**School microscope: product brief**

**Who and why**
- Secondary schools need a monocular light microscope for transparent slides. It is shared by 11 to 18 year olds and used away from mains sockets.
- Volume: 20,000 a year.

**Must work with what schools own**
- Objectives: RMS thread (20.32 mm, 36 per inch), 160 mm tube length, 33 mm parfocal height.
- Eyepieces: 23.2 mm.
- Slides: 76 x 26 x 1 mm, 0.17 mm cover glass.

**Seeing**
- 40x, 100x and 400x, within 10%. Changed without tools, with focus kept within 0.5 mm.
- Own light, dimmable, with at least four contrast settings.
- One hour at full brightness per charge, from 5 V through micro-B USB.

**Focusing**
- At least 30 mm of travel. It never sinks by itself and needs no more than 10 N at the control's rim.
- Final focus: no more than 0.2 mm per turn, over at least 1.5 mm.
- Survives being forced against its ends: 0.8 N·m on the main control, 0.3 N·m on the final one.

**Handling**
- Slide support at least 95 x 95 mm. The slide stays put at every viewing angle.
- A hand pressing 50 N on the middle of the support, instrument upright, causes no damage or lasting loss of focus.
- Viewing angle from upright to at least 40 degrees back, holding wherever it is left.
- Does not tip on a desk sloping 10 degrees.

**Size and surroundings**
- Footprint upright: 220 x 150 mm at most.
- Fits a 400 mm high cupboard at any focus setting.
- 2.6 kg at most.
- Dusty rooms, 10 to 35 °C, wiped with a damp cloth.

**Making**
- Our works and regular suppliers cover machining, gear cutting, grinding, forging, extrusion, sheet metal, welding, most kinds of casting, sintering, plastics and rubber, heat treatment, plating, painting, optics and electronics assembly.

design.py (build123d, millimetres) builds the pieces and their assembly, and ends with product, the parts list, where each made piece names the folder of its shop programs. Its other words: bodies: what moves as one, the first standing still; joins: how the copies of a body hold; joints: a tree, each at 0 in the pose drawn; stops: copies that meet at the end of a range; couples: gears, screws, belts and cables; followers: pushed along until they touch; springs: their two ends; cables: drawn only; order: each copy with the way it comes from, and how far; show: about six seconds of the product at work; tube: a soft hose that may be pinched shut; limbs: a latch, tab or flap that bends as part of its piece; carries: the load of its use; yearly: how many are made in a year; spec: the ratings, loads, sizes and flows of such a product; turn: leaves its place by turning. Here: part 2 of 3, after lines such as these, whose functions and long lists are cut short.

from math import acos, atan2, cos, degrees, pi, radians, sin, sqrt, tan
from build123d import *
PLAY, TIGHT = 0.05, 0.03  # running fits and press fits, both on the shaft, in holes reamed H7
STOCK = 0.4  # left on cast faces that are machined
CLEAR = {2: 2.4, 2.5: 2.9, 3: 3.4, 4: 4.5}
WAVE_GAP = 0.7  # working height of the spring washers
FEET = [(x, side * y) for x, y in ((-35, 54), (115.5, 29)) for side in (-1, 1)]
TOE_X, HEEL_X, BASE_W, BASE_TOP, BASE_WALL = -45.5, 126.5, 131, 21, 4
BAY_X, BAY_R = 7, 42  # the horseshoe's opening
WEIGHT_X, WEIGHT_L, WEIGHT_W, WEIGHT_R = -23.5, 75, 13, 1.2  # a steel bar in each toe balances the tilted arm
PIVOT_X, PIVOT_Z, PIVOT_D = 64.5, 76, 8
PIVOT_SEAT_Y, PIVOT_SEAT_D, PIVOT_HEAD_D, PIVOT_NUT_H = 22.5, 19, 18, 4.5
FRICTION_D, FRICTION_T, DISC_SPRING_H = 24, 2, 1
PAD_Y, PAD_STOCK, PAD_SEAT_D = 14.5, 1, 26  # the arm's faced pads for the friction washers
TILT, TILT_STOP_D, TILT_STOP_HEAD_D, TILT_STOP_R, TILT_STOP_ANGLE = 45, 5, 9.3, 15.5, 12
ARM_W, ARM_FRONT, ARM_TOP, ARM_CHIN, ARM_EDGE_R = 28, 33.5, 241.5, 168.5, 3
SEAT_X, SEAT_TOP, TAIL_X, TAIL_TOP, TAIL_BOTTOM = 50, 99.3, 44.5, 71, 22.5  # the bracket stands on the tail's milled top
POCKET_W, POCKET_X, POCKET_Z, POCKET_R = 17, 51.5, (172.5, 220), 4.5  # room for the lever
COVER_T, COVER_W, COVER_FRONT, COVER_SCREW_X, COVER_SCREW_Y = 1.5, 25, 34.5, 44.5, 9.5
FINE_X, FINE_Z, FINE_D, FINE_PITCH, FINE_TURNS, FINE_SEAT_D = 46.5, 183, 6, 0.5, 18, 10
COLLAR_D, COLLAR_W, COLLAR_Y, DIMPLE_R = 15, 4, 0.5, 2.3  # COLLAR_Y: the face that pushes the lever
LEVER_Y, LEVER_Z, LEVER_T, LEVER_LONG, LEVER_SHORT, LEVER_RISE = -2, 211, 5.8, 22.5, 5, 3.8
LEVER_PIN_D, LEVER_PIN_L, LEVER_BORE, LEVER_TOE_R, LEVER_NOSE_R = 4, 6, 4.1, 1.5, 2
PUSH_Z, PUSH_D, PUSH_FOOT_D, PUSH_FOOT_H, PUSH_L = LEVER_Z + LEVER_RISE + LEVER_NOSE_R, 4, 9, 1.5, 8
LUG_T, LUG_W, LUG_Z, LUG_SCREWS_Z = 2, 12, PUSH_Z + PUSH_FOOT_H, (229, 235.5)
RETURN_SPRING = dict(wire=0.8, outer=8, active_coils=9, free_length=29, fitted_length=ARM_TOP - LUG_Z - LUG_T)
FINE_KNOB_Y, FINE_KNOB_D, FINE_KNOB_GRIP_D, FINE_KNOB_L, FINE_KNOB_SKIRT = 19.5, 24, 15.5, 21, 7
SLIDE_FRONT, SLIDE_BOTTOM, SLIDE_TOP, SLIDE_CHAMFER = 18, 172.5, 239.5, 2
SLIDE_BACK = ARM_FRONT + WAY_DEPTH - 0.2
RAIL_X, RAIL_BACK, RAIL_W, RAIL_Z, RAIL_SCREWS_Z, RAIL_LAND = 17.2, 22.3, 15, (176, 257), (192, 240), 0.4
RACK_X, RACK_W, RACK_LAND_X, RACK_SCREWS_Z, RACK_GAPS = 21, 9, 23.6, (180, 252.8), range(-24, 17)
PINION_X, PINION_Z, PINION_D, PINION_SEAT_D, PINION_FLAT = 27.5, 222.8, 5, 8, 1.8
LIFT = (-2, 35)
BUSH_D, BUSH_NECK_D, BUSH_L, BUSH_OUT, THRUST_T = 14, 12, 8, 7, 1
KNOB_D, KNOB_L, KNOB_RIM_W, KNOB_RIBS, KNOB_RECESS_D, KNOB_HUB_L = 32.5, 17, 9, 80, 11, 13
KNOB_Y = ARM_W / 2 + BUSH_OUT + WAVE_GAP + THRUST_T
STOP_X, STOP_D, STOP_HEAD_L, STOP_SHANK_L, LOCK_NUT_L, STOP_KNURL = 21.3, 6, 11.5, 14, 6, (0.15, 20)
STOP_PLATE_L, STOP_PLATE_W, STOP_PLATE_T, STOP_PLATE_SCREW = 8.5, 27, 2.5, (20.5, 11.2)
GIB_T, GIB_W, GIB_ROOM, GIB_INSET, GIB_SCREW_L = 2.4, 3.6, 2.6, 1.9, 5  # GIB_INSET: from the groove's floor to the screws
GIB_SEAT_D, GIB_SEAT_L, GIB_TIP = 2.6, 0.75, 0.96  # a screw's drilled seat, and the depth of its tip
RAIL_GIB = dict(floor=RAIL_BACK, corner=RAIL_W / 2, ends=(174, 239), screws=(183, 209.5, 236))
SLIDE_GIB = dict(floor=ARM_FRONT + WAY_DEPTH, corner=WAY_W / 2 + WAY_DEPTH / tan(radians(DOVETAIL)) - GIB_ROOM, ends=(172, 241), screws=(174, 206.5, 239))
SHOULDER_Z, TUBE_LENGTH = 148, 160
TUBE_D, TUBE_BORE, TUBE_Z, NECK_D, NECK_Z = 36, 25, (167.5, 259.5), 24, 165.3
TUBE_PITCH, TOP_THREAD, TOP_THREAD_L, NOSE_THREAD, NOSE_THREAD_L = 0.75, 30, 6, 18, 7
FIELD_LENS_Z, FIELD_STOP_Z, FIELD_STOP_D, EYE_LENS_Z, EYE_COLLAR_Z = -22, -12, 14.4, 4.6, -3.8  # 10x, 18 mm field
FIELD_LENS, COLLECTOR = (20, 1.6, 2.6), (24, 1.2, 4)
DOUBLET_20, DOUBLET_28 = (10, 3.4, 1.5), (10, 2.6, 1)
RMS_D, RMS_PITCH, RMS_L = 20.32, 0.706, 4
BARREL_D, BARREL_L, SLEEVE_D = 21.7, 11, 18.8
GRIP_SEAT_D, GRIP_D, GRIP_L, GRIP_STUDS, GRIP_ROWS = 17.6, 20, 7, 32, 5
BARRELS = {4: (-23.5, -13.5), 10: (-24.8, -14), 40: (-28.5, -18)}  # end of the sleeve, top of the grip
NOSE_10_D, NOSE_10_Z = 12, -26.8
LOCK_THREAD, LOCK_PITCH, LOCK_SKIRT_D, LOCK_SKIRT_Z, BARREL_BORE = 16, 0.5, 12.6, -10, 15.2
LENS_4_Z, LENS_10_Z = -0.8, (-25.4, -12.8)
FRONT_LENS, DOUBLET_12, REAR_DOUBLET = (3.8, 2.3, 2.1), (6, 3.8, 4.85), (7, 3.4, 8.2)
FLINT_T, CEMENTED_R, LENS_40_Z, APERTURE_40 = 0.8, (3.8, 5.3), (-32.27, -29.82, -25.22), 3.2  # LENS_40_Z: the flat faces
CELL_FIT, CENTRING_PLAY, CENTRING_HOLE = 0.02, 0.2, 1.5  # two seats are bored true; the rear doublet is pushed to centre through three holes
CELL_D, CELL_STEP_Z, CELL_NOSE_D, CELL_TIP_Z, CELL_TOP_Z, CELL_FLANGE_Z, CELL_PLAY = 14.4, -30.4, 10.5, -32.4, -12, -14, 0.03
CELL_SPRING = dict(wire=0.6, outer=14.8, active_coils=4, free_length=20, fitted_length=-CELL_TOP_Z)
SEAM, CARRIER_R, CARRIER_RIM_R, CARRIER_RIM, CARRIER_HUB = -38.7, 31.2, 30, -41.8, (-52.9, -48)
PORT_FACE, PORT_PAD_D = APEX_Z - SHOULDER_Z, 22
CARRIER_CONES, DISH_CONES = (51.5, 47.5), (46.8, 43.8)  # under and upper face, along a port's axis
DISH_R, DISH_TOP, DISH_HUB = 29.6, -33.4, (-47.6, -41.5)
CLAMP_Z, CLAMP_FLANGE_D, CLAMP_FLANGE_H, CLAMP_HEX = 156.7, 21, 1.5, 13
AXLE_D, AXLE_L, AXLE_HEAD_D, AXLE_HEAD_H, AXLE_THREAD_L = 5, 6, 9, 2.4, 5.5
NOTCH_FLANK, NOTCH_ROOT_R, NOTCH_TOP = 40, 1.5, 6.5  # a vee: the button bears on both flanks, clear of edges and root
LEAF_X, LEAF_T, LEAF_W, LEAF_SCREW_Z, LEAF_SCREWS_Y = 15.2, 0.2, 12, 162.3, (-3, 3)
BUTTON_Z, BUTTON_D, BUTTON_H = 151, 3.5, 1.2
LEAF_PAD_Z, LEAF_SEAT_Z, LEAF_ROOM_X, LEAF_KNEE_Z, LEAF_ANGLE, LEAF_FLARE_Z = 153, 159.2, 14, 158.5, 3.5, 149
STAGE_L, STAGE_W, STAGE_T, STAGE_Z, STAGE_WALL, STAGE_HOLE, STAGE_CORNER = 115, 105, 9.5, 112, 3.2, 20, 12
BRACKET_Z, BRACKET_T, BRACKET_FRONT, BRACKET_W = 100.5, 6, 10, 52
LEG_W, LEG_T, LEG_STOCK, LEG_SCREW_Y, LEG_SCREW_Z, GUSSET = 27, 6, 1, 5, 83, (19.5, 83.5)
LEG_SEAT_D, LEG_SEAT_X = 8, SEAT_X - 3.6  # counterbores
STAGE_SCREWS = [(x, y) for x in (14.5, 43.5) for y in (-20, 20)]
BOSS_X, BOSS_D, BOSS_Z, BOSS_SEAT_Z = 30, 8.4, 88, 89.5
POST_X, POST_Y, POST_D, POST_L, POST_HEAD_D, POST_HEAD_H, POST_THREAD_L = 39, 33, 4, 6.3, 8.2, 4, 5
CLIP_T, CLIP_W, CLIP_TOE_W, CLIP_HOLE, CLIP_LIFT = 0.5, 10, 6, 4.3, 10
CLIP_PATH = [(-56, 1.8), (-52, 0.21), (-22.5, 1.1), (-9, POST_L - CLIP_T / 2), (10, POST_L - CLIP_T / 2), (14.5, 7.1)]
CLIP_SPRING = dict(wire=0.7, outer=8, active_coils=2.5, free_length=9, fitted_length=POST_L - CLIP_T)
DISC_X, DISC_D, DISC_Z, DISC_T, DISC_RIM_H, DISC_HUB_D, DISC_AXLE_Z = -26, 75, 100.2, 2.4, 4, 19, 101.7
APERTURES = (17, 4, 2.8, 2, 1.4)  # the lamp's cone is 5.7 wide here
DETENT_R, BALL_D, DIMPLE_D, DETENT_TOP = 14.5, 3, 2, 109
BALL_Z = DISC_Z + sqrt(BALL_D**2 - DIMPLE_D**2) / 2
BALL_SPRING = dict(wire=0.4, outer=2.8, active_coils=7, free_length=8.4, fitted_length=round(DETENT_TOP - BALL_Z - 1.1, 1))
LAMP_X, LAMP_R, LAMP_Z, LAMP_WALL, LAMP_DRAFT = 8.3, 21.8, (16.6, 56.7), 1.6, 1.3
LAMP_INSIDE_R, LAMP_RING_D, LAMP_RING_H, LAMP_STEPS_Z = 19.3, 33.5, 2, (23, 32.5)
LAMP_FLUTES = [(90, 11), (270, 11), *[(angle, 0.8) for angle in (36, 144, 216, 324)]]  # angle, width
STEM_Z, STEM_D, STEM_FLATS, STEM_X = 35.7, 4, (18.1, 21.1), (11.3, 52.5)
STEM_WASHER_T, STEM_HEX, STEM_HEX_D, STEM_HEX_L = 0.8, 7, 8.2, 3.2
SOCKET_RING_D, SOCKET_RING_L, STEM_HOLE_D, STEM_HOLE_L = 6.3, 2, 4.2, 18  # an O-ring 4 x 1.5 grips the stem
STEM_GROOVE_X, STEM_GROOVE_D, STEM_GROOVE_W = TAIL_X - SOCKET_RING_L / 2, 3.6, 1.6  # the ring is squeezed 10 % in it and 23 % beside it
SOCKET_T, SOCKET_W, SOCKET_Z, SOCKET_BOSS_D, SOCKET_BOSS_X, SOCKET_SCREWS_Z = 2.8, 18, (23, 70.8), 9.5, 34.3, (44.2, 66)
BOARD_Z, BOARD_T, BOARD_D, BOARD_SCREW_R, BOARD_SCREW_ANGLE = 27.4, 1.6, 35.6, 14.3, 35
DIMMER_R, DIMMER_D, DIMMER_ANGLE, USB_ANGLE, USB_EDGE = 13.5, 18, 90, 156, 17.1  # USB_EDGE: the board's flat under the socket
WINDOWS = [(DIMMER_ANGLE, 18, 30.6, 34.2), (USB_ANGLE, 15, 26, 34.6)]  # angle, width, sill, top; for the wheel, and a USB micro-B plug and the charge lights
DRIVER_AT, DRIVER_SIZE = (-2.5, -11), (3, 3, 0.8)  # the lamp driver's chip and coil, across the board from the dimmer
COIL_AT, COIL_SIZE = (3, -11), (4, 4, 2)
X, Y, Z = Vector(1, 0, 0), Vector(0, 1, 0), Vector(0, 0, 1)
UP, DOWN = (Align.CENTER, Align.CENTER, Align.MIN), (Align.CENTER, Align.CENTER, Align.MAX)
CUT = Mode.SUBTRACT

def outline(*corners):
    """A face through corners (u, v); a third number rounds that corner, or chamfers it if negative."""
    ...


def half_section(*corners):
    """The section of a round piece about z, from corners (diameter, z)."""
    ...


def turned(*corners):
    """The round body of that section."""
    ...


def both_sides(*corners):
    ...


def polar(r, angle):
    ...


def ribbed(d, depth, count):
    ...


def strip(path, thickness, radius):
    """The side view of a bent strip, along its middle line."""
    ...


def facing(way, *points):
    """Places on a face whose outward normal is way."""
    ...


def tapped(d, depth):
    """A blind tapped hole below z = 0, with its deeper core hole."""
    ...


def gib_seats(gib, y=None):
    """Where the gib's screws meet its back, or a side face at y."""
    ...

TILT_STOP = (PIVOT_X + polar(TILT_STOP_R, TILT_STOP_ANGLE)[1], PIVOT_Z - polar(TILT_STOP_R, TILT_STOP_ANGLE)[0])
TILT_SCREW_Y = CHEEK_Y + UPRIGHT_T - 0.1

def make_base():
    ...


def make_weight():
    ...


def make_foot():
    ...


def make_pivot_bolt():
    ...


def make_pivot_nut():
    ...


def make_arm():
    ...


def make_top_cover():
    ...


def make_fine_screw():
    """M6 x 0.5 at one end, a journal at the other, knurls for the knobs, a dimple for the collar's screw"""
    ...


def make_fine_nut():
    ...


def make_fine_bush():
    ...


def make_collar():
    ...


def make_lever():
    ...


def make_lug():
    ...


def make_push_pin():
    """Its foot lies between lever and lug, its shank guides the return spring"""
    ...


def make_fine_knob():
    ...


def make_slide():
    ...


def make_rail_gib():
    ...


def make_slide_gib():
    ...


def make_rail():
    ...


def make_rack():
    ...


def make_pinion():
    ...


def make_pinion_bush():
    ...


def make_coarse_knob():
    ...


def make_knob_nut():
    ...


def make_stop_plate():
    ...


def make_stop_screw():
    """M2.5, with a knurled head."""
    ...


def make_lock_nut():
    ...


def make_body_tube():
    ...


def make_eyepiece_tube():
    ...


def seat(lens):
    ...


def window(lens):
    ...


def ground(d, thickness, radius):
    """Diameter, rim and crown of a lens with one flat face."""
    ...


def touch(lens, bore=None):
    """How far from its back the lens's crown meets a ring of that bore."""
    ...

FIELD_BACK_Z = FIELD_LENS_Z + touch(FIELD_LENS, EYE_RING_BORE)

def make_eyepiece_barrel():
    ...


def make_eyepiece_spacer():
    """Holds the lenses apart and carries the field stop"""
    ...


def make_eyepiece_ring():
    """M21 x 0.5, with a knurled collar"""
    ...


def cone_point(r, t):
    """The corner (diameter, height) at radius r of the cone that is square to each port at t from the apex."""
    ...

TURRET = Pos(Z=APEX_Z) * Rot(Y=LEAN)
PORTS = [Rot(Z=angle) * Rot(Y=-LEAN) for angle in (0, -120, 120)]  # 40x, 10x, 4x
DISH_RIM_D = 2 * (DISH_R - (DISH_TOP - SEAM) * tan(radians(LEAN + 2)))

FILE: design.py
def dish_casting():
    under, upper = DISH_CONES
    with BuildPart() as dish:
        add(TURRET * turned((0, DISH_HUB[0] - STOCK), cone_point(5.6, under), cone_point(26, under), (54, SEAM - STOCK), (2 * DISH_R + 0.34, SEAM - STOCK),
                            (DISH_RIM_D, DISH_TOP, 1), (DISH_RIM_D - 4.4, DISH_TOP, 0.8), cone_point(23, upper), cone_point(5, upper), (6.6, DISH_HUB[1]), (0, DISH_HUB[1])))
        with Locations((0, 0, NECK_Z + STOCK)):
            Cone(NECK_D / 2 + 0.2, NECK_D / 2, NECK_Z + STOCK - CLAMP_Z + 1.2, align=DOWN)
        pad = outline(*both_sides((NECK_D / 2 - 2, LEAF_W / 2 + 1), (LEAF_X + 2 * STOCK, LEAF_W / 2 + 1)))
        add(extrude(Pos(Z=LEAF_PAD_Z) * pad, NECK_Z + STOCK - LEAF_PAD_Z, taper=1.5, mode=Mode.PRIVATE).split(Plane(TURRET).offset(SEAM - STOCK)))
        with Locations((0, 0, NECK_Z + STOCK)):
            Cone(NOSE_THREAD / 2 - 0.7, NOSE_THREAD / 2 - 0.2, 14, align=DOWN, mode=CUT)
    return dish.part


def make_turret_dish():
    with BuildPart() as dish:
        add(dish_casting())
        with Locations((5, 0, NECK_Z)):
            Cylinder(NECK_D / 2 + 6, 2, align=UP, mode=CUT)
        extrude(Plane.XZ * outline((LEAF_X, NECK_Z), (LEAF_X, LEAF_SEAT_Z), (LEAF_ROOM_X, LEAF_SEAT_Z), (LEAF_ROOM_X, BUTTON_Z - 1), (LEAF_X + 2, BUTTON_Z - 1), (LEAF_X + 2, NECK_Z)),
                LEAF_W, both=True, mode=CUT)
        with Locations(facing(-Z, (0, 0, CLAMP_Z))):
            Hole(NOSE_THREAD / 2 + 0.1)
            Cylinder(CLAMP_FLANGE_D / 2 + 0.2, 5, align=UP, mode=CUT)
        with Locations(TURRET):
            add(turned((53, SEAM), (64, SEAM), (64, SEAM - 2), (53, SEAM - 2)), mode=CUT)  # thrust face
            with Locations((0, 0, DISH_HUB[0])):
                Cylinder(7, 2, align=DOWN, mode=CUT)
                Hole(3 / 2, 8)
        with Locations(facing(X, *[(LEAF_X, y, LEAF_SCREW_Z) for y in LEAF_SCREWS_Y])):
            Hole(2 / 2, 7.5)
    return dish.part


def make_clamp_sleeve():
    """M18 x 0.75, driven by its hexagon bore"""
    top = NECK_Z - CLAMP_Z + NOSE_THREAD_L
    with BuildPart() as sleeve:
        revolve(half_section((0, -CLAMP_FLANGE_H), (CLAMP_FLANGE_D, -CLAMP_FLANGE_H, -0.3), (CLAMP_FLANGE_D, 0), (NOSE_THREAD, 0), (NOSE_THREAD, top, -0.5), (0, top)), Axis.Z)
        with BuildSketch():
            RegularPolygon(CLAMP_HEX / 2, 6, major_radius=False)
        extrude(amount=top, both=True, mode=CUT)
    return sleeve.part


def carrier_casting():
    under, upper = CARRIER_CONES
    with BuildPart() as carrier:
        revolve(half_section((0, CARRIER_HUB[0] - STOCK), cone_point(4.8, under), cone_point(28, under), (2 * CARRIER_R, CARRIER_RIM), (2 * CARRIER_RIM_R - 0.31, SEAM + STOCK),
                             (55.6, SEAM + STOCK), cone_point(27.3, upper), cone_point(7.5, upper), (0, cone_point(7.5, upper)[1])), Axis.Z)
        with Locations(*PORTS), Locations((0, 0, -PORT_FACE - STOCK)):
            Cone(PORT_PAD_D / 2, PORT_PAD_D / 2 + 1.4, 3.2, align=UP)
    return carrier.part


def make_turret_carrier():
    with BuildPart() as carrier:
        add(carrier_casting())
        split(bisect_by=Plane.XY.offset(SEAM), keep=Keep.BOTTOM)
        with Locations((0, 0, CARRIER_HUB[0])):
            Cylinder(6, 2, align=DOWN, mode=CUT)
            Hole(AXLE_D / 2)
        with Locations(*PORTS):
            with Locations((0, 0, -PORT_FACE)):
                Cylinder(PORT_PAD_D / 2 + 1, 2, align=DOWN, mode=CUT)
                Hole(RMS_D / 2, 8)
            add(extrude(Pos(Z=-PORT_FACE) * outline(NOTCH[0], (*NOTCH[1], NOTCH_ROOT_R), NOTCH[2]), NOTCH_TOP, Z, mode=Mode.PRIVATE), mode=CUT)
    return carrier.part


def shoulder_screw(head_d, head_h, d, length, thread_l):
    """Slotted head, plain shoulder, M3 end."""
    with BuildPart() as screw:
        revolve(half_section((0, head_h), (head_d, head_h, 0.6), (head_d, 0), (d, 0), (d, -length), (3, -length), (3, -length - thread_l, -0.4), (0, -length - thread_l)), Axis.Z)
        with Locations((0, 0, head_h)):
            Box(head_d + 2, 1, 1.1, align=DOWN, mode=CUT)
    return screw.part


def make_axle_screw():
    return shoulder_screw(AXLE_HEAD_D, AXLE_HEAD_H, AXLE_D - PLAY, AXLE_L, AXLE_THREAD_L)


def leaf_x(z):
    return LEAF_X + LEAF_T / 2 - (LEAF_KNEE_Z - z) * tan(radians(LEAF_ANGLE))


LEAF_PATH = [(leaf_x(LEAF_KNEE_Z), NECK_Z), (leaf_x(LEAF_KNEE_Z), LEAF_KNEE_Z), (leaf_x(LEAF_FLARE_Z), LEAF_FLARE_Z), (leaf_x(LEAF_FLARE_Z) + 1.5, LEAF_FLARE_Z - 2)]
BUTTON = Pos(leaf_x(BUTTON_Z), 0, BUTTON_Z) * Rot(Y=90 + LEAF_ANGLE)
BUTTON_R = (BUTTON_D**2 / 4 + BUTTON_H**2) / (2 * BUTTON_H)
NOTCH_X = (BUTTON * Pos(Z=BUTTON_R - BUTTON_H - LEAF_T / 2)).position.X - BUTTON_R / cos(radians(NOTCH_FLANK))
NOTCH = [(NOTCH_X + abs(y) * tan(radians(NOTCH_FLANK)), y) for y in (-4, 0, 4)]


def make_detent_leaf():
    with BuildPart() as leaf:
        extrude(strip(LEAF_PATH, LEAF_T, 4 * LEAF_T), LEAF_W / 2, both=True)
        ends = leaf.edges().filter_by(lambda e: abs(e.length - LEAF_T) < 0.01).sort_by(Axis.Z)
        fillet(ends[:2] + ends[-2:], 1)
        with Locations(facing(X, *[(LEAF_X, y, LEAF_SCREW_Z) for y in LEAF_SCREWS_Y])):
            Hole(CLEAR[2] / 2, 1)
        with Locations(BUTTON):
            Hole(2 / 2, 1)
    return leaf.part


def barrel_outside(power):
    end, grip = BARRELS[power]
    return [(RMS_D, RMS_L, -0.5), (RMS_D, 1.3), (RMS_D - 1.1, 1.3), (RMS_D - 1.1, 0), (BARREL_D, 0, -0.2), (BARREL_D, -BARREL_L, -0.6), (SLEEVE_D, -BARREL_L),
            (SLEEVE_D, grip), (GRIP_SEAT_D, grip), (GRIP_SEAT_D, grip - GRIP_L), (SLEEVE_D, grip - GRIP_L), (SLEEVE_D, end, -0.7)]


LOCK_SEAT = [(BARREL_BORE, 0), (LOCK_THREAD + 0.1, 0), (LOCK_THREAD + 0.1, 0.9), (LOCK_THREAD, 0.9), (LOCK_THREAD, RMS_L)]


def make_barrel_4x():
    end = BARRELS[4][0]
    with BuildPart() as barrel:
        revolve(half_section(*barrel_outside(4), (CELL_D, end, -0.5), (CELL_D, LENS_4_Z - 2), (8, LENS_4_Z - 2), (8, LENS_4_Z),
                             (seat(DOUBLET_28), LENS_4_Z), (seat(DOUBLET_28), RMS_L)), Axis.Z)
    return barrel.part


def make_barrel_10x():
    with BuildPart() as barrel:
        revolve(half_section(*barrel_outside(10), (NOSE_10_D, BARRELS[10][0]), (NOSE_10_D, NOSE_10_Z, -0.8), (5, NOSE_10_Z), (5, LENS_10_Z[0]), (seat(DOUBLET_20), LENS_10_Z[0]),
                             (seat(DOUBLET_20), LOCK_SKIRT_Z - 0.5), (BARREL_BORE, LOCK_SKIRT_Z - 0.5), (BARREL_BORE, -0.5), (LOCK_THREAD + 0.1, -0.5),
                             (LOCK_THREAD + 0.1, 0.4), (LOCK_THREAD, 0.4), (LOCK_THREAD, RMS_L)), Axis.Z)
    return barrel.part


def make_barrel_40x():
    with BuildPart() as barrel:
        revolve(half_section(*barrel_outside(40), (CELL_D, BARRELS[40][0]), (CELL_D, CELL_FLANGE_Z), (BARREL_BORE, CELL_FLANGE_Z), *LOCK_SEAT), Axis.Z)
    return barrel.part


CELL_SEATS = (FRONT_LENS[0] + CELL_FIT, DOUBLET_12[0] + CELL_FIT, REAR_DOUBLET[0] + CENTRING_PLAY)
FRONT_SEAT_Z = LENS_40_Z[0] + touch(ground(*FRONT_LENS), APERTURE_40)
CENTRING = [Vector(*polar(CELL_D / 2, angle), LENS_40_Z[2] + 1.3) for angle in (0, 120, 240)]

def make_lens_cell():
    """The 40x lenses' sprung mount. The front lens goes in from the nose, with its crown on the edge of the aperture stop"""
    front, middle, rear = CELL_SEATS
    seats = [(front, CELL_TIP_Z), (front, FRONT_SEAT_Z), (APERTURE_40, FRONT_SEAT_Z), (APERTURE_40, LENS_40_Z[1]),
             (middle, LENS_40_Z[1]), (middle, LENS_40_Z[2]), (rear, LENS_40_Z[2]), (rear, CELL_TOP_Z)]
    with BuildPart() as cell:
        revolve(half_section((BARREL_BORE - 0.1, CELL_TOP_Z, -0.2), (BARREL_BORE - 0.1, CELL_FLANGE_Z), (CELL_D - CELL_PLAY, CELL_FLANGE_Z), (CELL_D - CELL_PLAY, CELL_STEP_Z, -0.4),
                             (CELL_NOSE_D, CELL_STEP_Z), (CELL_NOSE_D, CELL_TIP_Z, -1.3), *seats), Axis.Z)
        for at in CENTRING:
            with Locations(facing((at.X, at.Y, 0), at)):
                Hole(CENTRING_HOLE / 2, CELL_D / 2)
    return cell.part


def make_lens_spacer():
    with BuildPart() as spacer:
        Cylinder(DOUBLET_20[0] / 2, LENS_10_Z[1] - LENS_10_Z[0] - touch(DOUBLET_20), align=UP)
        Hole(window(DOUBLET_20) / 2)
    return spacer.part


LOCK_RING_PINS = (1.4, 6.1, 1.5)

def make_lock_ring():
    """M16 x 0.5: clamps the 10x lenses, and seats the 40x spring"""
    bore = window(DOUBLET_28)
    with BuildPart() as ring:
        revolve(half_section((bore, RMS_L), (LOCK_THREAD, RMS_L, -0.3), (LOCK_THREAD, 0), (LOCK_SKIRT_D, 0), (LOCK_SKIRT_D, LOCK_SKIRT_Z, -0.3), (bore, LOCK_SKIRT_Z)), Axis.Z)
        with Locations((0, 0, RMS_L)), PolarLocations(LOCK_RING_PINS[1], 2):
            Hole(LOCK_RING_PINS[0] / 2, LOCK_RING_PINS[2])
    return ring.part


def make_grip_ring():
    rows = [(GRIP_D - 0.8 * (1 - k % 2), -GRIP_L * k / (2 * GRIP_ROWS)) for k in range(2 * GRIP_ROWS + 1)]
    with BuildPart() as grip:
        revolve(half_section((GRIP_SEAT_D - 0.4, 0), *rows, (GRIP_SEAT_D - 0.4, -GRIP_L)), Axis.Z)  # stretched onto its seat
        extrude(ribbed(GRIP_D + 0.2, 0.6, GRIP_STUDS), GRIP_L, -Z, mode=Mode.INTERSECT)
    return grip.part


# ---------------------------------------------------------------- stage
POSTS = [(POST_X, -POST_Y), (POST_X, POST_Y)]
STAGE_BOTTOM, STAGE_CEILING = STAGE_Z - STAGE_T, STAGE_Z - STAGE_WALL


def stage_plan(inset=0):
    x, y, cut = STAGE_L / 2 - inset, STAGE_W / 2 - inset, STAGE_CORNER - 0.6 * inset
    return outline(*both_sides((x, y, 3 - inset / 2), (cut - x, y, 2), (-x, y - cut, 2)))


def stage_casting():
    with BuildPart() as stage:
        extrude(Pos(Z=STAGE_BOTTOM) * stage_plan(), STAGE_T + STOCK, taper=1.5)
        fillet(stage.faces().sort_by(Axis.Z)[-1].edges(), 1.2)
        extrude(Pos(Z=STAGE_BOTTOM) * stage_plan(STAGE_WALL), STAGE_CEILING - STAGE_BOTTOM, taper=4, mode=CUT)  # ribbed underside
        fillet(stage.edges().filter_by_position(Axis.Z, STAGE_CEILING - 0.1, STAGE_CEILING + 0.1), 0.8)
        for x in (DISC_X, STAGE_SCREWS[0][0], STAGE_SCREWS[-1][0]):
            extrude(Pos(x, 0, STAGE_CEILING) * outline(*both_sides((-1.4, STAGE_W / 2 - 2), (1.4, STAGE_W / 2 - 2))), -5, taper=4)
        for y in (STAGE_SCREWS[0][1], STAGE_SCREWS[1][1]):
            extrude(Pos(0, y, STAGE_CEILING) * outline(*both_sides((2 - STAGE_L / 2, 1.4), (STAGE_L / 2 - 2, 1.4))), -4.5, taper=4)
        for spots, z, d in (([*STAGE_SCREWS, (BOSS_X, 0)], BRACKET_Z - STOCK, 6.2), (POSTS, STAGE_BOTTOM + 1, 6.2),
                            ([(DISC_X, 0)], DISC_AXLE_Z - STOCK, 8.4), ([(DISC_X - DETENT_R, 0)], DISC_Z + 0.6, 5)):
            with Locations(*[(x, y, z) for x, y in spots]):
                Cone(d / 2, d / 2 + 0.4, STAGE_CEILING - z, align=UP)
        with Locations((DISC_X, 0)):  # a ring that steadies the disc's hub
            add(turned((DISC_HUB_D - 4.6, DISC_AXLE_Z - STOCK), (DISC_HUB_D, DISC_AXLE_Z - STOCK), (DISC_HUB_D + 0.6, STAGE_CEILING), (DISC_HUB_D - 5.4, STAGE_CEILING)))
        with Locations((0, 0, STAGE_CEILING)):
            Cone(STAGE_HOLE / 2 + 0.3, STAGE_HOLE / 2, STAGE_WALL + STOCK, align=UP, mode=CUT)
    return stage.part


def make_stage():
    with BuildPart() as stage:
        add(stage_casting())
        split(bisect_by=Plane.XY.offset(STAGE_Z), keep=Keep.BOTTOM)
        split(bisect_by=Plane.XY.offset(BRACKET_Z))
        with Locations(facing(-Z, *[(x, y, BRACKET_Z) for x, y in [*STAGE_SCREWS, (BOSS_X, 0)]])):
            add(tapped(3, 7), mode=CUT)
        with Locations(facing(-Z, (DISC_X, 0, DISC_AXLE_Z))):
            Cylinder(DISC_HUB_D / 2 + 1, 1, align=UP, mode=CUT)
            add(tapped(3, AXLE_THREAD_L + 1), mode=CUT)
        with Locations((DISC_X - DETENT_R, 0, DETENT_TOP)):
            Cylinder(BALL_D / 2 + 0.05, STAGE_T, align=DOWN, mode=CUT)
        with Locations(*[(x, y, STAGE_Z) for x, y in POSTS]):
            Hole(3 / 2, STAGE_T)
    return stage.part


def bracket_casting():
    top, under, back = BRACKET_Z + STOCK, BRACKET_Z - BRACKET_T, SEAT_X + 1.1
    with BuildPart() as bracket:
        with BuildSketch(Plane.XY.offset(top)):
            add(outline(*both_sides((BRACKET_FRONT, BRACKET_W / 2, 2), (back, BRACKET_W / 2, 2))))
            with Locations((DISC_X, 0)):
                Circle(DISC_D / 2 + 1.5, mode=CUT)
        extrude(amount=under - top, taper=2)
        extrude(Pos(Z=under) * outline(*both_sides((SEAT_X - LEG_T - 0.3, LEG_W / 2, 1.5), (back - 0.3, LEG_W / 2, 1.5))), TAIL_TOP - LEG_STOCK - under, taper=1.2)
        for side in (-1, 1):  # gussets
            y = side * (LEG_W / 2 - 2.3)
            rib = extrude(Pos(0, y, under) * outline(*both_sides((GUSSET[0], 1.6), (SEAT_X - 2, 1.6))), GUSSET[1] - under, taper=2, mode=Mode.PRIVATE)
            add(rib.split(Plane((GUSSET[0], 0, under), z_dir=(under - GUSSET[1], 0, SEAT_X - 2 - GUSSET[0]))))
        with Locations((BOSS_X, 0, BOSS_Z)):
            Cone(BOSS_D / 2, BOSS_D / 2 + 0.25, under - BOSS_Z, align=UP)
            Cone(1.5, 1.25, 5, align=UP, mode=CUT)
    return bracket.part


def make_bracket():
    with BuildPart() as bracket:
        add(bracket_casting())
        split(bisect_by=Plane.XY.offset(BRACKET_Z), keep=Keep.BOTTOM)
        split(bisect_by=Plane.YZ.offset(SEAT_X), keep=Keep.BOTTOM)
        split(bisect_by=Plane.XY.offset(TAIL_TOP))
        with Locations(*[(x, y, BRACKET_Z) for x, y in [*STAGE_SCREWS, (BOSS_X, 0)]]):
            Hole(CLEAR[3] / 2)
        with Locations((BOSS_X, 0, BOSS_SEAT_Z)):
            Cylinder(3, 2, align=DOWN, mode=CUT)
        with Locations(facing(-X, *[(LEG_SEAT_X, y, LEG_SCREW_Z) for y in (-LEG_SCREW_Y, LEG_SCREW_Y)])):
            Hole(CLEAR[4] / 2, LEG_T)
            Cylinder(LEG_SEAT_D / 2, LEG_T, align=UP, mode=CUT)
    return bracket.part


CLIP_PLAN = [(CLIP_PATH[0][0] + 0.1, CLIP_TOE_W / 2, 2.5), (CLIP_PATH[2][0] - 2, CLIP_TOE_W / 2, 10), (CLIP_PATH[3][0] + 2, CLIP_W / 2, 10), (CLIP_PATH[-1][0] - 0.1, CLIP_W / 2, 3.5)]


def make_clip():
    with BuildPart() as clip:
        extrude(strip(CLIP_PATH, CLIP_T, 4 * CLIP_T), CLIP_W, both=True)
        extrude(outline(*both_sides(*CLIP_PLAN)), 2 * POST_L, both=True, mode=Mode.INTERSECT)
        Hole(CLIP_HOLE / 2)
    return clip.part


def make_clip_post():
    return shoulder_screw(POST_HEAD_D, POST_HEAD_H, POST_D, POST_L, POST_THREAD_L)


def make_diaphragm_disc():
    hub_top, hub_bottom = DISC_AXLE_Z - DISC_Z, DISC_AXLE_Z - DISC_Z - AXLE_L + WAVE_GAP
    with BuildPart() as disc:
        revolve(half_section((AXLE_D + 0.2, hub_top), (DISC_HUB_D - 0.2, hub_top), (DISC_HUB_D, 0), (DISC_D, 0), (DISC_D - 0.2, -DISC_RIM_H, 0.6), (DISC_D - 3.6, -DISC_RIM_H),
                             (DISC_D - 3.8, -DISC_T, 0.6), (DISC_HUB_D - 3.4, -DISC_T), (DISC_HUB_D - 3.6, hub_top - DISC_T, 0.5), (AXLE_HEAD_D + 0.2, hub_top - DISC_T, 0.5),
                             (AXLE_HEAD_D, hub_bottom), (AXLE_D + 0.2, hub_bottom)), Axis.Z)
        for k, d in enumerate(APERTURES):
            with Locations(polar(-DISC_X, 72 * k)):
                Hole(d / 2)
        with PolarLocations(DETENT_R, len(APERTURES), 180):
            Hole(DIMPLE_D / 2)
    return disc.part


# ---------------------------------------------------------------- lamp
BOARD_SCREWS = [polar(BOARD_SCREW_R, BOARD_SCREW_ANGLE + a) for a in (0, 180)]
SOCKET_SEAT_X = TAIL_X - SOCKET_T + 0.7


def make_lamp_socket():
    with BuildPart() as socket:
        with BuildSketch(Plane.YZ.offset(TAIL_X)), Locations((0, sum(SOCKET_Z) / 2)):
            RectangleRounded(SOCKET_W, SOCKET_Z[1] - SOCKET_Z[0], 2)
        extrude(amount=-SOCKET_T, taper=2)
        with Locations(facing(-X, (TAIL_X, 0, STEM_Z))):
            Cone(SOCKET_BOSS_D / 2 + 0.1, SOCKET_BOSS_D / 2 - 0.1, TAIL_X - SOCKET_BOSS_X, align=UP)
            Cone(STEM_D / 2 + 0.16, STEM_D / 2 + 0.06, TAIL_X - SOCKET_BOSS_X, align=UP, mode=CUT)
            Cylinder(SOCKET_RING_D / 2, SOCKET_RING_L, align=UP, mode=CUT)
        with Locations(facing(-X, *[(SOCKET_SEAT_X, 0, z) for z in SOCKET_SCREWS_Z])):
            Hole(CLEAR[2.5] / 2)
            Cylinder(2.7, 1, align=UP, mode=CUT)
    return socket.part


def lamp_window(angle, width, low, high):
    """A window's notch in the shell's wall; it widens toward the rim."""
    half = lambda z: width / 2 + (WINDOWS[0][3] - z) * tan(radians(3))
    return Rot(Z=angle) * extrude(Plane.YZ.offset(12) * outline((-half(low), low), (half(low), low), (half(high), high), (-half(high), high)), 14, X, mode=Mode.PRIVATE)


def lamp_d(z):
    return 2 * (LAMP_R - (z - LAMP_Z[0]) * tan(radians(LAMP_DRAFT)))


def lamp_outside():
    low, top = LAMP_Z
    with BuildPart() as lamp:
        revolve(half_section((0, low), (lamp_d(low), low), (lamp_d(top), top, 1.2), (0, top)), Axis.Z)
        for z, step in zip(LAMP_STEPS_Z, (0.9, 0.45)):  # the seams across both ends
            for angle in (-35, 145):
                revolve(Rot(Z=angle) * half_section((20, low), (lamp_d(low) + step, low), (lamp_d(z) + step, z), (20, z)), Axis.Z, 70)
        for angle, width in LAMP_FLUTES:
            flute = outline(*both_sides((LAMP_R - (1.2 if width > 1 else 0.8), width / 2, 0.5), (LAMP_R + 2, width / 2 + 2.4)))
            extrude(Pos(Z=low) * Rot(Z=angle) * flute, 45, (*polar(-tan(radians(LAMP_DRAFT)), angle), 1), mode=CUT)
        split(bisect_by=Plane((STEM_FLATS[1], 0, STEM_Z), z_dir=(1, 0, 0.009)), keep=Keep.BOTTOM)
        revolve(half_section((COLLECTOR[0] + 0.3, top), (LAMP_RING_D, top), (LAMP_RING_D - 0.8, top + LAMP_RING_H, 0.5), (COLLECTOR[0] + 0.3, top + LAMP_RING_H)), Axis.Z)
        extrude(Plane.XZ * outline((-4.3, top), (4.3, top), (7.3, top + 3), (-7.3, top + 3)), LAMP_R, both=True, mode=CUT)
    return lamp.part


def lamp_room():
    with BuildPart() as room:
        with Locations((0, 0, LAMP_Z[0])):
            Cone(LAMP_INSIDE_R, LAMP_INSIDE_R - 0.8, LAMP_Z[1] - LAMP_Z[0] - LAMP_WALL, align=UP)
        fillet(room.edges().sort_by(Axis.Z)[-1], 0.6)
        split(bisect_by=Plane((STEM_FLATS[0], 0, STEM_Z), z_dir=(1, 0, 0.009)), keep=Keep.BOTTOM)
    return room.part


def make_lamp_shell():
    seat_z, ceiling = BOARD_Z + BOARD_T, LAMP_Z[1] - LAMP_WALL
    with BuildPart() as shell:
        add(lamp_outside())
        add(lamp_room(), mode=CUT)
        with Locations((0, 0, seat_z)), PolarLocations(BOARD_SCREW_R, 2, BOARD_SCREW_ANGLE):  # screw bosses
            Cone(2.1, 2.35, ceiling - seat_z, align=UP)
            add(extrude(Pos(Z=ceiling - seat_z) * outline(*both_sides((1.5, 0.8), (5, 0.8))), seat_z + 1 - ceiling, taper=0.6, mode=Mode.PRIVATE))
            Cylinder(0.85, 8, align=UP, mode=CUT)
        for angle, width, sill, top in WINDOWS:
            add(lamp_window(angle, width, LAMP_Z[0], top), mode=CUT)
        with Locations((0, 0, LAMP_Z[1])):
            Hole(COLLECTOR[0] / 2 - 1, 2)
        with Locations(facing(X, (STEM_FLATS[1], 0, STEM_Z))):
            Hole(STEM_D / 2 + 0.1, 4)
    return shell.part


CAP_SEAT_Z = BOARD_Z - LAMP_WALL


def make_lamp_cap():
    """Carries the cell and the board, and fills the notches under the windows"""
    rim, under = LAMP_Z[0], LAMP_Z[0] - LAMP_WALL
    with BuildPart() as cap:
        with Locations((0, 0, under)):
            Cone(LAMP_R - 0.7, LAMP_R - 0.8, LAMP_WALL, align=UP)
        wall = turned((2 * LAMP_INSIDE_R, rim), (2 * LAMP_R - 1.8, rim), (2 * LAMP_R - 2.2, STEM_Z), (2 * LAMP_INSIDE_R + 0.4, STEM_Z))
        for angle, width, sill, top in WINDOWS:
            add(wall & lamp_window(angle, width - 0.4, rim, sill))
        with Locations(*[(x, y, under) for x, y in BOARD_SCREWS]):
            Cone(3.8, 3.55, BOARD_Z - under, align=UP)
            Cone(2.5, 2.3, CAP_SEAT_Z - under, align=UP, mode=CUT)
            Hole(1.2)
    return cap.part


STEM_HEX_X = (STEM_FLATS[1] + STEM_WASHER_T, STEM_FLATS[1] + STEM_WASHER_T + STEM_HEX_L)
STEM_THREAD_X = (STEM_X[0], STEM_FLATS[0] + 1.5)


def make_lamp_stem():
    """M4 inside the shell, a hexagon collar, and a plug whose groove meets the socket's ring when the lamp is centred."""
    ramp = (STEM_D - STEM_GROOVE_D) / 4
    groove = [(d, STEM_GROOVE_X + side * (STEM_GROOVE_W / 2 + out)) for d, side, out in ((STEM_D, -1, ramp), (STEM_GROOVE_D, -1, -ramp), (STEM_GROOVE_D, 1, -ramp), (STEM_D, 1, ramp))]
    with BuildPart() as stem:
        revolve(half_section((0, STEM_X[0]), (STEM_D, STEM_X[0], -0.4), (STEM_D, STEM_HEX_X[0]), (STEM_HEX_D, STEM_HEX_X[0], -0.5), (STEM_HEX_D, STEM_HEX_X[1], -0.5),
                             (STEM_D, STEM_HEX_X[1]), *groove, (STEM_D, STEM_X[1], -0.6), (0, STEM_X[1])), Axis.Z)
        with BuildSketch():
            RegularPolygon(STEM_HEX / 2, 6, major_radius=False)
        extrude(amount=STEM_X[1], mode=Mode.INTERSECT)
    return stem.part


def make_board():
    with BuildPart() as board:
        Cylinder(BOARD_D / 2, BOARD_T, align=UP)
        split(bisect_by=Plane(polar(USB_EDGE, USB_ANGLE), z_dir=(*polar(1, USB_ANGLE), 0)), keep=Keep.BOTTOM)
        with Locations(*BOARD_SCREWS):
            Hole(1.2)
    return board.part


# ---------------------------------------------------------------- springs and bought parts
def coil(spring):
    return ring(spring["outer"], spring["outer"] - 2 * spring["wire"], spring["fitted_length"])


def ring(d, bore, height):
    with BuildPart() as part:
        Cylinder(d / 2, height, align=UP)
        Hole(bore / 2)
    return part.part


def lens(d, rim, crown):
    with BuildPart() as glass:
        with BuildSketch(Plane.XZ):
            with BuildLine():
                dome = TangentArc((0, rim + crown), (d / 2, rim), tangent=(1, 0))
                Polyline(dome @ 1, (d / 2, 0), (0, 0), dome @ 0)
            make_face()
        revolve(axis=Axis.Z)
    return glass.part


def cross_screw(d, length, head_d, head_h):
    """A pan head; with head_h 0, a countersunk one."""
    head = [(head_d, head_h, 0.6 * head_h), (head_d, 0), (d, 0)] if head_h else [(head_d, 0), (head_d, -0.5), (d, (d - head_d) / 2 - 0.5)]
    with BuildPart() as screw:
        revolve(half_section((0, head_h), *head, (d, -length, -0.12 * d), (0, -length)), Axis.Z)
        for angle in (0, 90):
            add(Rot(Z=angle) * extrude(Plane.XZ * outline((-0.55 * d, head_h), (0.55 * d, head_h), (0.15 * d, head_h - 0.45 * d), (-0.15 * d, head_h - 0.45 * d)),
                                       0.12 * d, both=True, mode=Mode.PRIVATE), mode=CUT)
    return screw.part


def socket_screw(key, top, *corners):
    with BuildPart() as screw:
        revolve(half_section((0, top), *corners, (0, corners[-1][1])), Axis.Z)
        with BuildSketch(Plane.XY.offset(top)):
            RegularPolygon(key / 2, 6, major_radius=False)
        extrude(amount=-0.75 * key, mode=CUT)
    return screw.part


def countersunk(d, length, key):
    return socket_screw(key, 0, (2.24 * d, 0), (d, -0.62 * d), (d, -length))


def lever_pivot():
    """Shoulder screw 4 x 6 with an M3 end, from the face that it seats on."""
    d, length, top = LEVER_PIN_D, LEVER_PIN_L, LEVER_PIN_L + 3
    return socket_screw(2, top, (7, top, -0.28), (7, length), (0.94 * d, length), (0.94 * d, length - 1), (d, length - 1), (d, 0, -0.12), (2.2, 0), (2.2, -1.5), (3, -1.5), (3, -7, -0.3))


def set_screw(length):
    return socket_screw(1.3, 0, (2.5, 0), (2.5, -length, -0.3))


def button_screw():
    return socket_screw(2.5, 2.2, (3.1, 2.2), (6.9, 0.9), (7.6, 0.3), (7.6, 0), (4, 0), (4, -10, -0.45))


def insert_nut_m4():
    with BuildPart() as nut:
        revolve(half_section((4, 0), (8.2, 0, -0.5), (8.2, 3.2, -0.5), (6.6, 3.2), (6.6, 5, -0.5), (4, 5)), Axis.Z)
        with BuildSketch():
            RegularPolygon(3.5, 6, major_radius=False)
        extrude(amount=5, mode=Mode.INTERSECT)
    return nut.part


def detent_button():
    with BuildPart() as rivet:
        with BuildSketch(Plane.XZ):
            with BuildLine():
                head = TangentArc((0, BUTTON_H + LEAF_T / 2), (BUTTON_D / 2, LEAF_T / 2), tangent=(1, 0))
                Polyline(head @ 1, (1, LEAF_T / 2), (1, 0), (0, 0), head @ 0)
            make_face()
        revolve(axis=Axis.Z)
        mirror(about=Plane.XY)
    return Pos(Z=-LEAF_T / 2) * rivet.part


def disc_spring():
    return turned((16, 0), (16, 0.9), (8.2, DISC_SPRING_H), (8.2, DISC_SPRING_H - 0.9))


def wave_washer(d):
    return ring(d, 5.3, WAVE_GAP + 0.1)


def pouch_cell():
    with BuildPart() as cell:
        with BuildSketch():
            RectangleRounded(31.5, 20, 2)
        extrude(amount=6)
    return cell.part


def dimmer_body():
    with BuildPart() as body:
        Cylinder(4.2, 2, align=UP)
        Cylinder(1.5, 4.2, align=UP)
    return body.part


def dimmer_wheel():
    with BuildPart() as wheel:
        extrude(Pos(Z=2) * ribbed(DIMMER_D, 0.4, 36), 2.6)
        Cylinder(1.55, 4.2, align=UP, mode=CUT)
    return wheel.part

if __name__ == "__main__":
    def on(way, *at):
        """Stands a piece's z along way."""
        return Pos(*at) * {"+x": Rot(Y=90), "-x": Rot(Y=-90), "+y": Rot(X=-90), "-y": Rot(X=90), "-z": Rot(X=180)}[way]

    SIDES = (("-y", -1), ("+y", 1))
    LAMP, EYEPIECE = Pos(LAMP_X, 0, 0), Pos(Z=SHOULDER_Z + TUBE_LENGTH)
    PORT_40, PORT_10, PORT_4 = (TURRET * port * Pos(Z=-PORT_FACE) for port in PORTS)
    DIMMER = LAMP * Pos(*polar(DIMMER_R, DIMMER_ANGLE), BOARD_Z + BOARD_T)
    foot, bush, knob, knob_nut, fine_knob = make_foot(), make_pinion_bush(), make_coarse_knob(), make_knob_nut(), make_fine_knob()
    axle, grip, lock_ring, clip, post = make_axle_screw(), make_grip_ring(), make_lock_ring(), make_clip(), make_clip_post()
    m2, m2_short, m25, m3 = cross_screw(2, 6, 4, 1.6), cross_screw(2, 5, 4, 1.6), cross_screw(2.5, 8, 5, 2.1), cross_screw(3, 12, 5.6, 2.4)
    wave, gib_screw, doublet_20, doublet_28 = wave_washer(10), set_screw(GIB_SCREW_L), lens(*DOUBLET_20), lens(*DOUBLET_28)

    assembly = Compound(children=[
        Pos() * make_base(),  # Base-1
        *[Pos(x, y) * foot for x, y in FEET],  # Foot

        *[Pos(WEIGHT_X, s * (BAY_R + BASE_W / 2) / 2, BASE_TOP - BASE_WALL - WEIGHT_W / 2) * make_weight() for s in (-1, 1)],  # Weight
        *[on(way, PIVOT_X, s * PAD_Y, PIVOT_Z) * ring(FRICTION_D, 8.4, FRICTION_T) for way, s in SIDES],  # Friction washer
        on("+y", PIVOT_X, PIVOT_SEAT_Y, PIVOT_Z) * disc_spring(),  # Disc spring-1
        on("+y", PIVOT_X, PIVOT_SEAT_Y + DISC_SPRING_H, PIVOT_Z) * make_pivot_bolt(),  # Pivot bolt-1
        on("-y", PIVOT_X, -PIVOT_SEAT_Y, PIVOT_Z) * Rot(Z=45) * make_pivot_nut(),  # Pivot nut-1
        on("-y", TILT_STOP[0], -TILT_SCREW_Y - 0.5, TILT_STOP[1]) * Rot(Z=25) * cross_screw(TILT_STOP_D, 12, TILT_STOP_HEAD_D, 0),  # Tilt stop screw-1
        Pos() * make_arm(),  # Arm-1
        Pos() * make_top_cover(),  # Top cover-1
        *[Pos(COVER_SCREW_X, s * COVER_SCREW_Y, ARM_TOP + COVER_T) * m2 for s in (-1, 1)],  # Cover screw
        on("+y", FINE_X, 0, FINE_Z) * make_fine_screw(),  # Fine screw-1
        on("-y", FINE_X, -ARM_W / 2, FINE_Z) * make_fine_nut(),  # Fine nut-1
        on("+y", FINE_X, ARM_W / 2, FINE_Z) * make_fine_bush(),  # Fine bush-1
        on("-y", FINE_X, COLLAR_Y, FINE_Z) * make_collar(),  # Collar-1
        on("-x", FINE_X - DIMPLE_R - 4, COLLAR_Y - COLLAR_W / 2, FINE_Z) * set_screw(4),  # Collar screw-1
        *[on(way, FINE_X, s * FINE_KNOB_Y, FINE_Z) * fine_knob for way, s in SIDES],  # Fine knob
        Plane((POCKET_X - LEVER_T - 0.1, LEVER_Y, LEVER_Z), Y, X).location * make_lever(),  # Lever-1
        on("-x", POCKET_X, LEVER_Y, LEVER_Z) * lever_pivot(),  # Lever pivot-1
        Pos() * make_lug(),  # Lug-1
        *[on("+x", SLIDE_BACK + LUG_T, 0, z) * cross_screw(3, 8, 5.6, 2.4) for z in LUG_SCREWS_Z],  # Lug screw
        Pos(FINE_X, 0, PUSH_Z) * make_push_pin(),  # Push pin-1
        Pos(FINE_X, 0, LUG_Z + LUG_T) * coil(RETURN_SPRING),  # Return spring-1
        Pos() * make_slide(),  # Slide-1
        Pos() * make_slide_gib(),  # Slide gib-1
        *[on("+y", x, y - GIB_TIP + GIB_SCREW_L, z) * gib_screw for x, y, z in gib_seats(SLIDE_GIB)],  # Slide gib screw
        Pos() * make_rail_gib(),  # Rail gib-1
        *[on("+y", x, y - GIB_TIP + GIB_SCREW_L, z) * gib_screw for x, y, z in gib_seats(RAIL_GIB)],  # Rail gib screw
        on("+y", PINION_X, 0, PINION_Z) * make_pinion(),  # Pinion-1
        *[on(way, PINION_X, s * ARM_W / 2, PINION_Z) * bush for way, s in SIDES],  # Pinion bush
        *[on(way, PINION_X, s * (ARM_W / 2 + BUSH_OUT), PINION_Z) * wave_washer(BUSH_D) for way, s in SIDES],  # Drag washer
        *[on(way, PINION_X, s * (KNOB_Y - THRUST_T), PINION_Z) * ring(15, 5.3, THRUST_T) for way, s in SIDES],  # Thrust washer
        *[on(way, PINION_X, s * KNOB_Y, PINION_Z) * knob for way, s in SIDES],  # Coarse knob
        *[on(way, PINION_X, s * (KNOB_Y + KNOB_HUB_L), PINION_Z) * Rot(Z=40) * knob_nut for way, s in SIDES],  # Knob nut
        Pos(Z=SLIDE_BOTTOM - STOP_PLATE_T) * make_stop_plate(),  # Stop plate-1
        *[on("-z", x, y, SLIDE_BOTTOM - STOP_PLATE_T) * m2 for x, y in both_sides(STOP_PLATE_SCREW)],  # Plate screw
        Pos(STOP_X, 0, RAIL_Z[0] + LIFT[0] - STOP_SHANK_L) * make_stop_screw(),  # Stop screw-1
        Pos(STOP_X, 0, SLIDE_BOTTOM - STOP_PLATE_T - LOCK_NUT_L) * make_lock_nut(),  # Lock nut-1
        Pos() * make_body_tube(),  # Body tube-1
        Pos() * make_rail(),  # Rail-1
        *[on("+x", RACK_X - 0.04, 0, z) * countersunk(3, 8, 2) for z in RAIL_SCREWS_Z],  # Rail screw
        Pos() * make_rack(),  # Rack-1
        on("+x", RACK_LAND_X, 0, RACK_SCREWS_Z[0]) * socket_screw(2, 2.5, (4.5, 2.5), (4.5, 0), (2.5, 0), (2.5, -6)),  # Limit screw-1
        on("+x", RACK_LAND_X - 0.05, 0, RACK_SCREWS_Z[1]) * countersunk(2.5, 6, 1.5),  # Rack screw-1
        Pos(Z=TUBE_Z[1]) * make_eyepiece_tube(),  # Eyepiece tube-1
        EYEPIECE * make_eyepiece_barrel(),  # Eyepiece barrel-1
        EYEPIECE * Pos(Z=EYE_LENS_Z) * doublet_20,  # Doublet f20-1
        EYEPIECE * make_eyepiece_spacer(),  # Eyepiece spacer-1
        EYEPIECE * Pos(Z=FIELD_BACK_Z) * Rot(X=180) * lens(*FIELD_LENS),  # Field lens-1
        EYEPIECE * Pos(Z=FIELD_LENS_Z) * make_eyepiece_ring(),  # Eyepiece ring-1
        Pos() * make_turret_dish(),  # Turret dish-1
        Pos(Z=CLAMP_Z) * make_clamp_sleeve(),  # Clamp sleeve-1
        Pos() * make_detent_leaf(),  # Detent leaf-1
        BUTTON * Pos(Z=LEAF_T / 2) * detent_button(),  # Detent button-1
        *[on("+x", LEAF_X + LEAF_T, y, LEAF_SCREW_Z) * m2_short for y in LEAF_SCREWS_Y],  # Leaf screw
        TURRET * make_turret_carrier(),  # Turret carrier-1
        TURRET * on("-z", 0, 0, CARRIER_HUB[0]) * wave,  # Axle washer-1
        TURRET * on("-z", 0, 0, DISH_HUB[0] - AXLE_L) * axle,  # Axle screw-1
        PORT_4 * make_barrel_4x(),  # Barrel 4x-1
        PORT_4 * Pos(Z=LENS_4_Z) * doublet_28,  # Doublet f28-1
        PORT_10 * make_barrel_10x(),  # Barrel 10x-1
        PORT_10 * Pos(Z=LENS_10_Z[0]) * doublet_20,  # Doublet f20-2
        PORT_10 * Pos(Z=LENS_10_Z[0] + touch(DOUBLET_20)) * make_lens_spacer(),  # Lens spacer-1
        PORT_10 * Pos(Z=LENS_10_Z[1]) * doublet_28,  # Doublet f28-2
        PORT_40 * make_barrel_40x(),  # Barrel 40x-1
        PORT_40 * make_lens_cell(),  # Lens cell-1
        PORT_40 * Pos(Z=LENS_40_Z[0]) * lens(*ground(*FRONT_LENS)),  # Front lens-1
        PORT_40 * Pos(Z=LENS_40_Z[1]) * lens(*ground(*DOUBLET_12)),  # Doublet f12-1
        PORT_40 * Pos(Z=LENS_40_Z[2]) * lens(*ground(*REAR_DOUBLET)),  # Rear doublet-1
        PORT_40 * Pos(Z=CELL_TOP_Z) * coil(CELL_SPRING),  # Cell spring-1
        *[port * lock_ring for port in (PORT_10, PORT_40)],  # Lock ring
        *[port * Pos(Z=BARRELS[power][1]) * grip for port, power in ((PORT_4, 4), (PORT_10, 10), (PORT_40, 40))],  # Grip ring
        Pos() * make_bracket(),  # Bracket-1
        *[on("-x", LEG_SEAT_X, s * LEG_SCREW_Y, LEG_SCREW_Z) * button_screw() for s in (-1, 1)],  # Bracket screw
        Pos() * make_stage(),  # Stage-1
        *[on("-z", x, y, BRACKET_Z - BRACKET_T) * m3 for x, y in STAGE_SCREWS],  # Stage screw
        on("-z", BOSS_X, 0, BOSS_SEAT_Z) * cross_screw(3, 16, 5.6, 2.4),  # Boss screw-1
        *[Pos(x, y, STAGE_Z) * clip for x, y in POSTS],  # Clip
        *[Pos(x, y, STAGE_Z) * coil(CLIP_SPRING) for x, y in POSTS],  # Clip spring
        *[Pos(x, y, STAGE_Z + POST_L) * Rot(Z=90) * post for x, y in POSTS],  # Clip post
        Pos(DISC_X, 0, DISC_Z) * make_diaphragm_disc(),  # Diaphragm disc-1
        on("-z", DISC_X, 0, DISC_AXLE_Z - AXLE_L + WAVE_GAP) * wave,  # Disc washer-1
        on("-z", DISC_X, 0, DISC_AXLE_Z - AXLE_L) * axle,  # Axle screw-2
        Pos(DISC_X - DETENT_R, 0, BALL_Z) * Sphere(BALL_D / 2),  # Detent ball-1
        Pos(DISC_X - DETENT_R, 0, DETENT_TOP - BALL_SPRING["fitted_length"]) * coil(BALL_SPRING),  # Ball spring-1
        Pos() * make_lamp_socket(),  # Lamp socket-1
        on("+x", TAIL_X - SOCKET_RING_L / 2, 0, STEM_Z) * Torus(STEM_D / 2 + 0.75, 0.75),  # Socket ring-1
        *[on("-x", SOCKET_SEAT_X, 0, z) * m25 for z in SOCKET_SCREWS_Z],  # Socket screw
        LAMP * make_lamp_shell(),  # Lamp shell-1
        LAMP * Pos(Z=LAMP_Z[1]) * lens(*COLLECTOR),  # Collector lens-1
        LAMP * on("+x", 0, 0, STEM_Z) * make_lamp_stem(),  # Lamp stem-1
        *[LAMP * on(way, x, 0, STEM_Z) * ring(9, 4.3, STEM_WASHER_T) for way, x in zip(("-x", "+x"), STEM_FLATS)],  # Stem washer
        LAMP * on("-x", STEM_FLATS[0] - STEM_WASHER_T, 0, STEM_Z) * insert_nut_m4(),  # Stem nut-1
        LAMP * Pos(Z=BOARD_Z) * make_board(),  # Board-1
        DIMMER * dimmer_body(),  # Dimmer-1
        DIMMER * dimmer_wheel(),  # Dimmer wheel-1
        LAMP * Pos(*DRIVER_AT, BOARD_Z + BOARD_T) * Box(*DRIVER_SIZE, align=UP),  # Driver-1
        LAMP * Pos(*COIL_AT, BOARD_Z + BOARD_T) * Box(*COIL_SIZE, align=UP),  # Driver coil-1
        LAMP * Pos(Z=LAMP_Z[0]) * Rot(Z=BOARD_SCREW_ANGLE - 90) * pouch_cell(),  # Cell-1
        LAMP * make_lamp_cap(),  # Lamp cap-1
        *[LAMP * on("-z", x, y, CAP_SEAT_Z) * cross_screw(2.2, 9.5, 4.2, 1.8) for x, y in BOARD_SCREWS],  # Cap screw
    ])


def made(folder, material, finish, *threads, **more):
    return {"folder": folder, "material": material, "finish": finish, "threads": list(threads), **more}


def bought(name, material, finish, *threads, **more):
    return {"bought": name, "material": material, "finish": finish, "threads": list(threads), **more}


def thread(male, d, pitch, start, end):
    start, end = (p if isinstance(p, (tuple, Vector)) else (0, 0, p) for p in (start, end))
    return {"male": male, "d": d, "pitch": pitch, "from": list(start), "to": list(end)}


def copies(*names):
    """Names of copies: "Foot 4" stands for Foot-1 to Foot-4, "Arm" for Arm-1."""
    out = []
    for name in names:
        piece, _, count = name.rpartition(" ")
        out += [f"{piece}-{k + 1}" for k in range(int(count))] if count.isdigit() else [name if "-" in name else f"{name}-1"]
    return out


def put(way, travel, *names):
    return {"put": [n for name in names for n in ([name] if name[0] == "@" else copies(name))], "from": list(way), "travel": travel}


def pair(piece, travel):
    """One copy from each side."""
    return put(-Y, travel, f"{piece}-1"), put(Y, travel, f"{piece}-2")
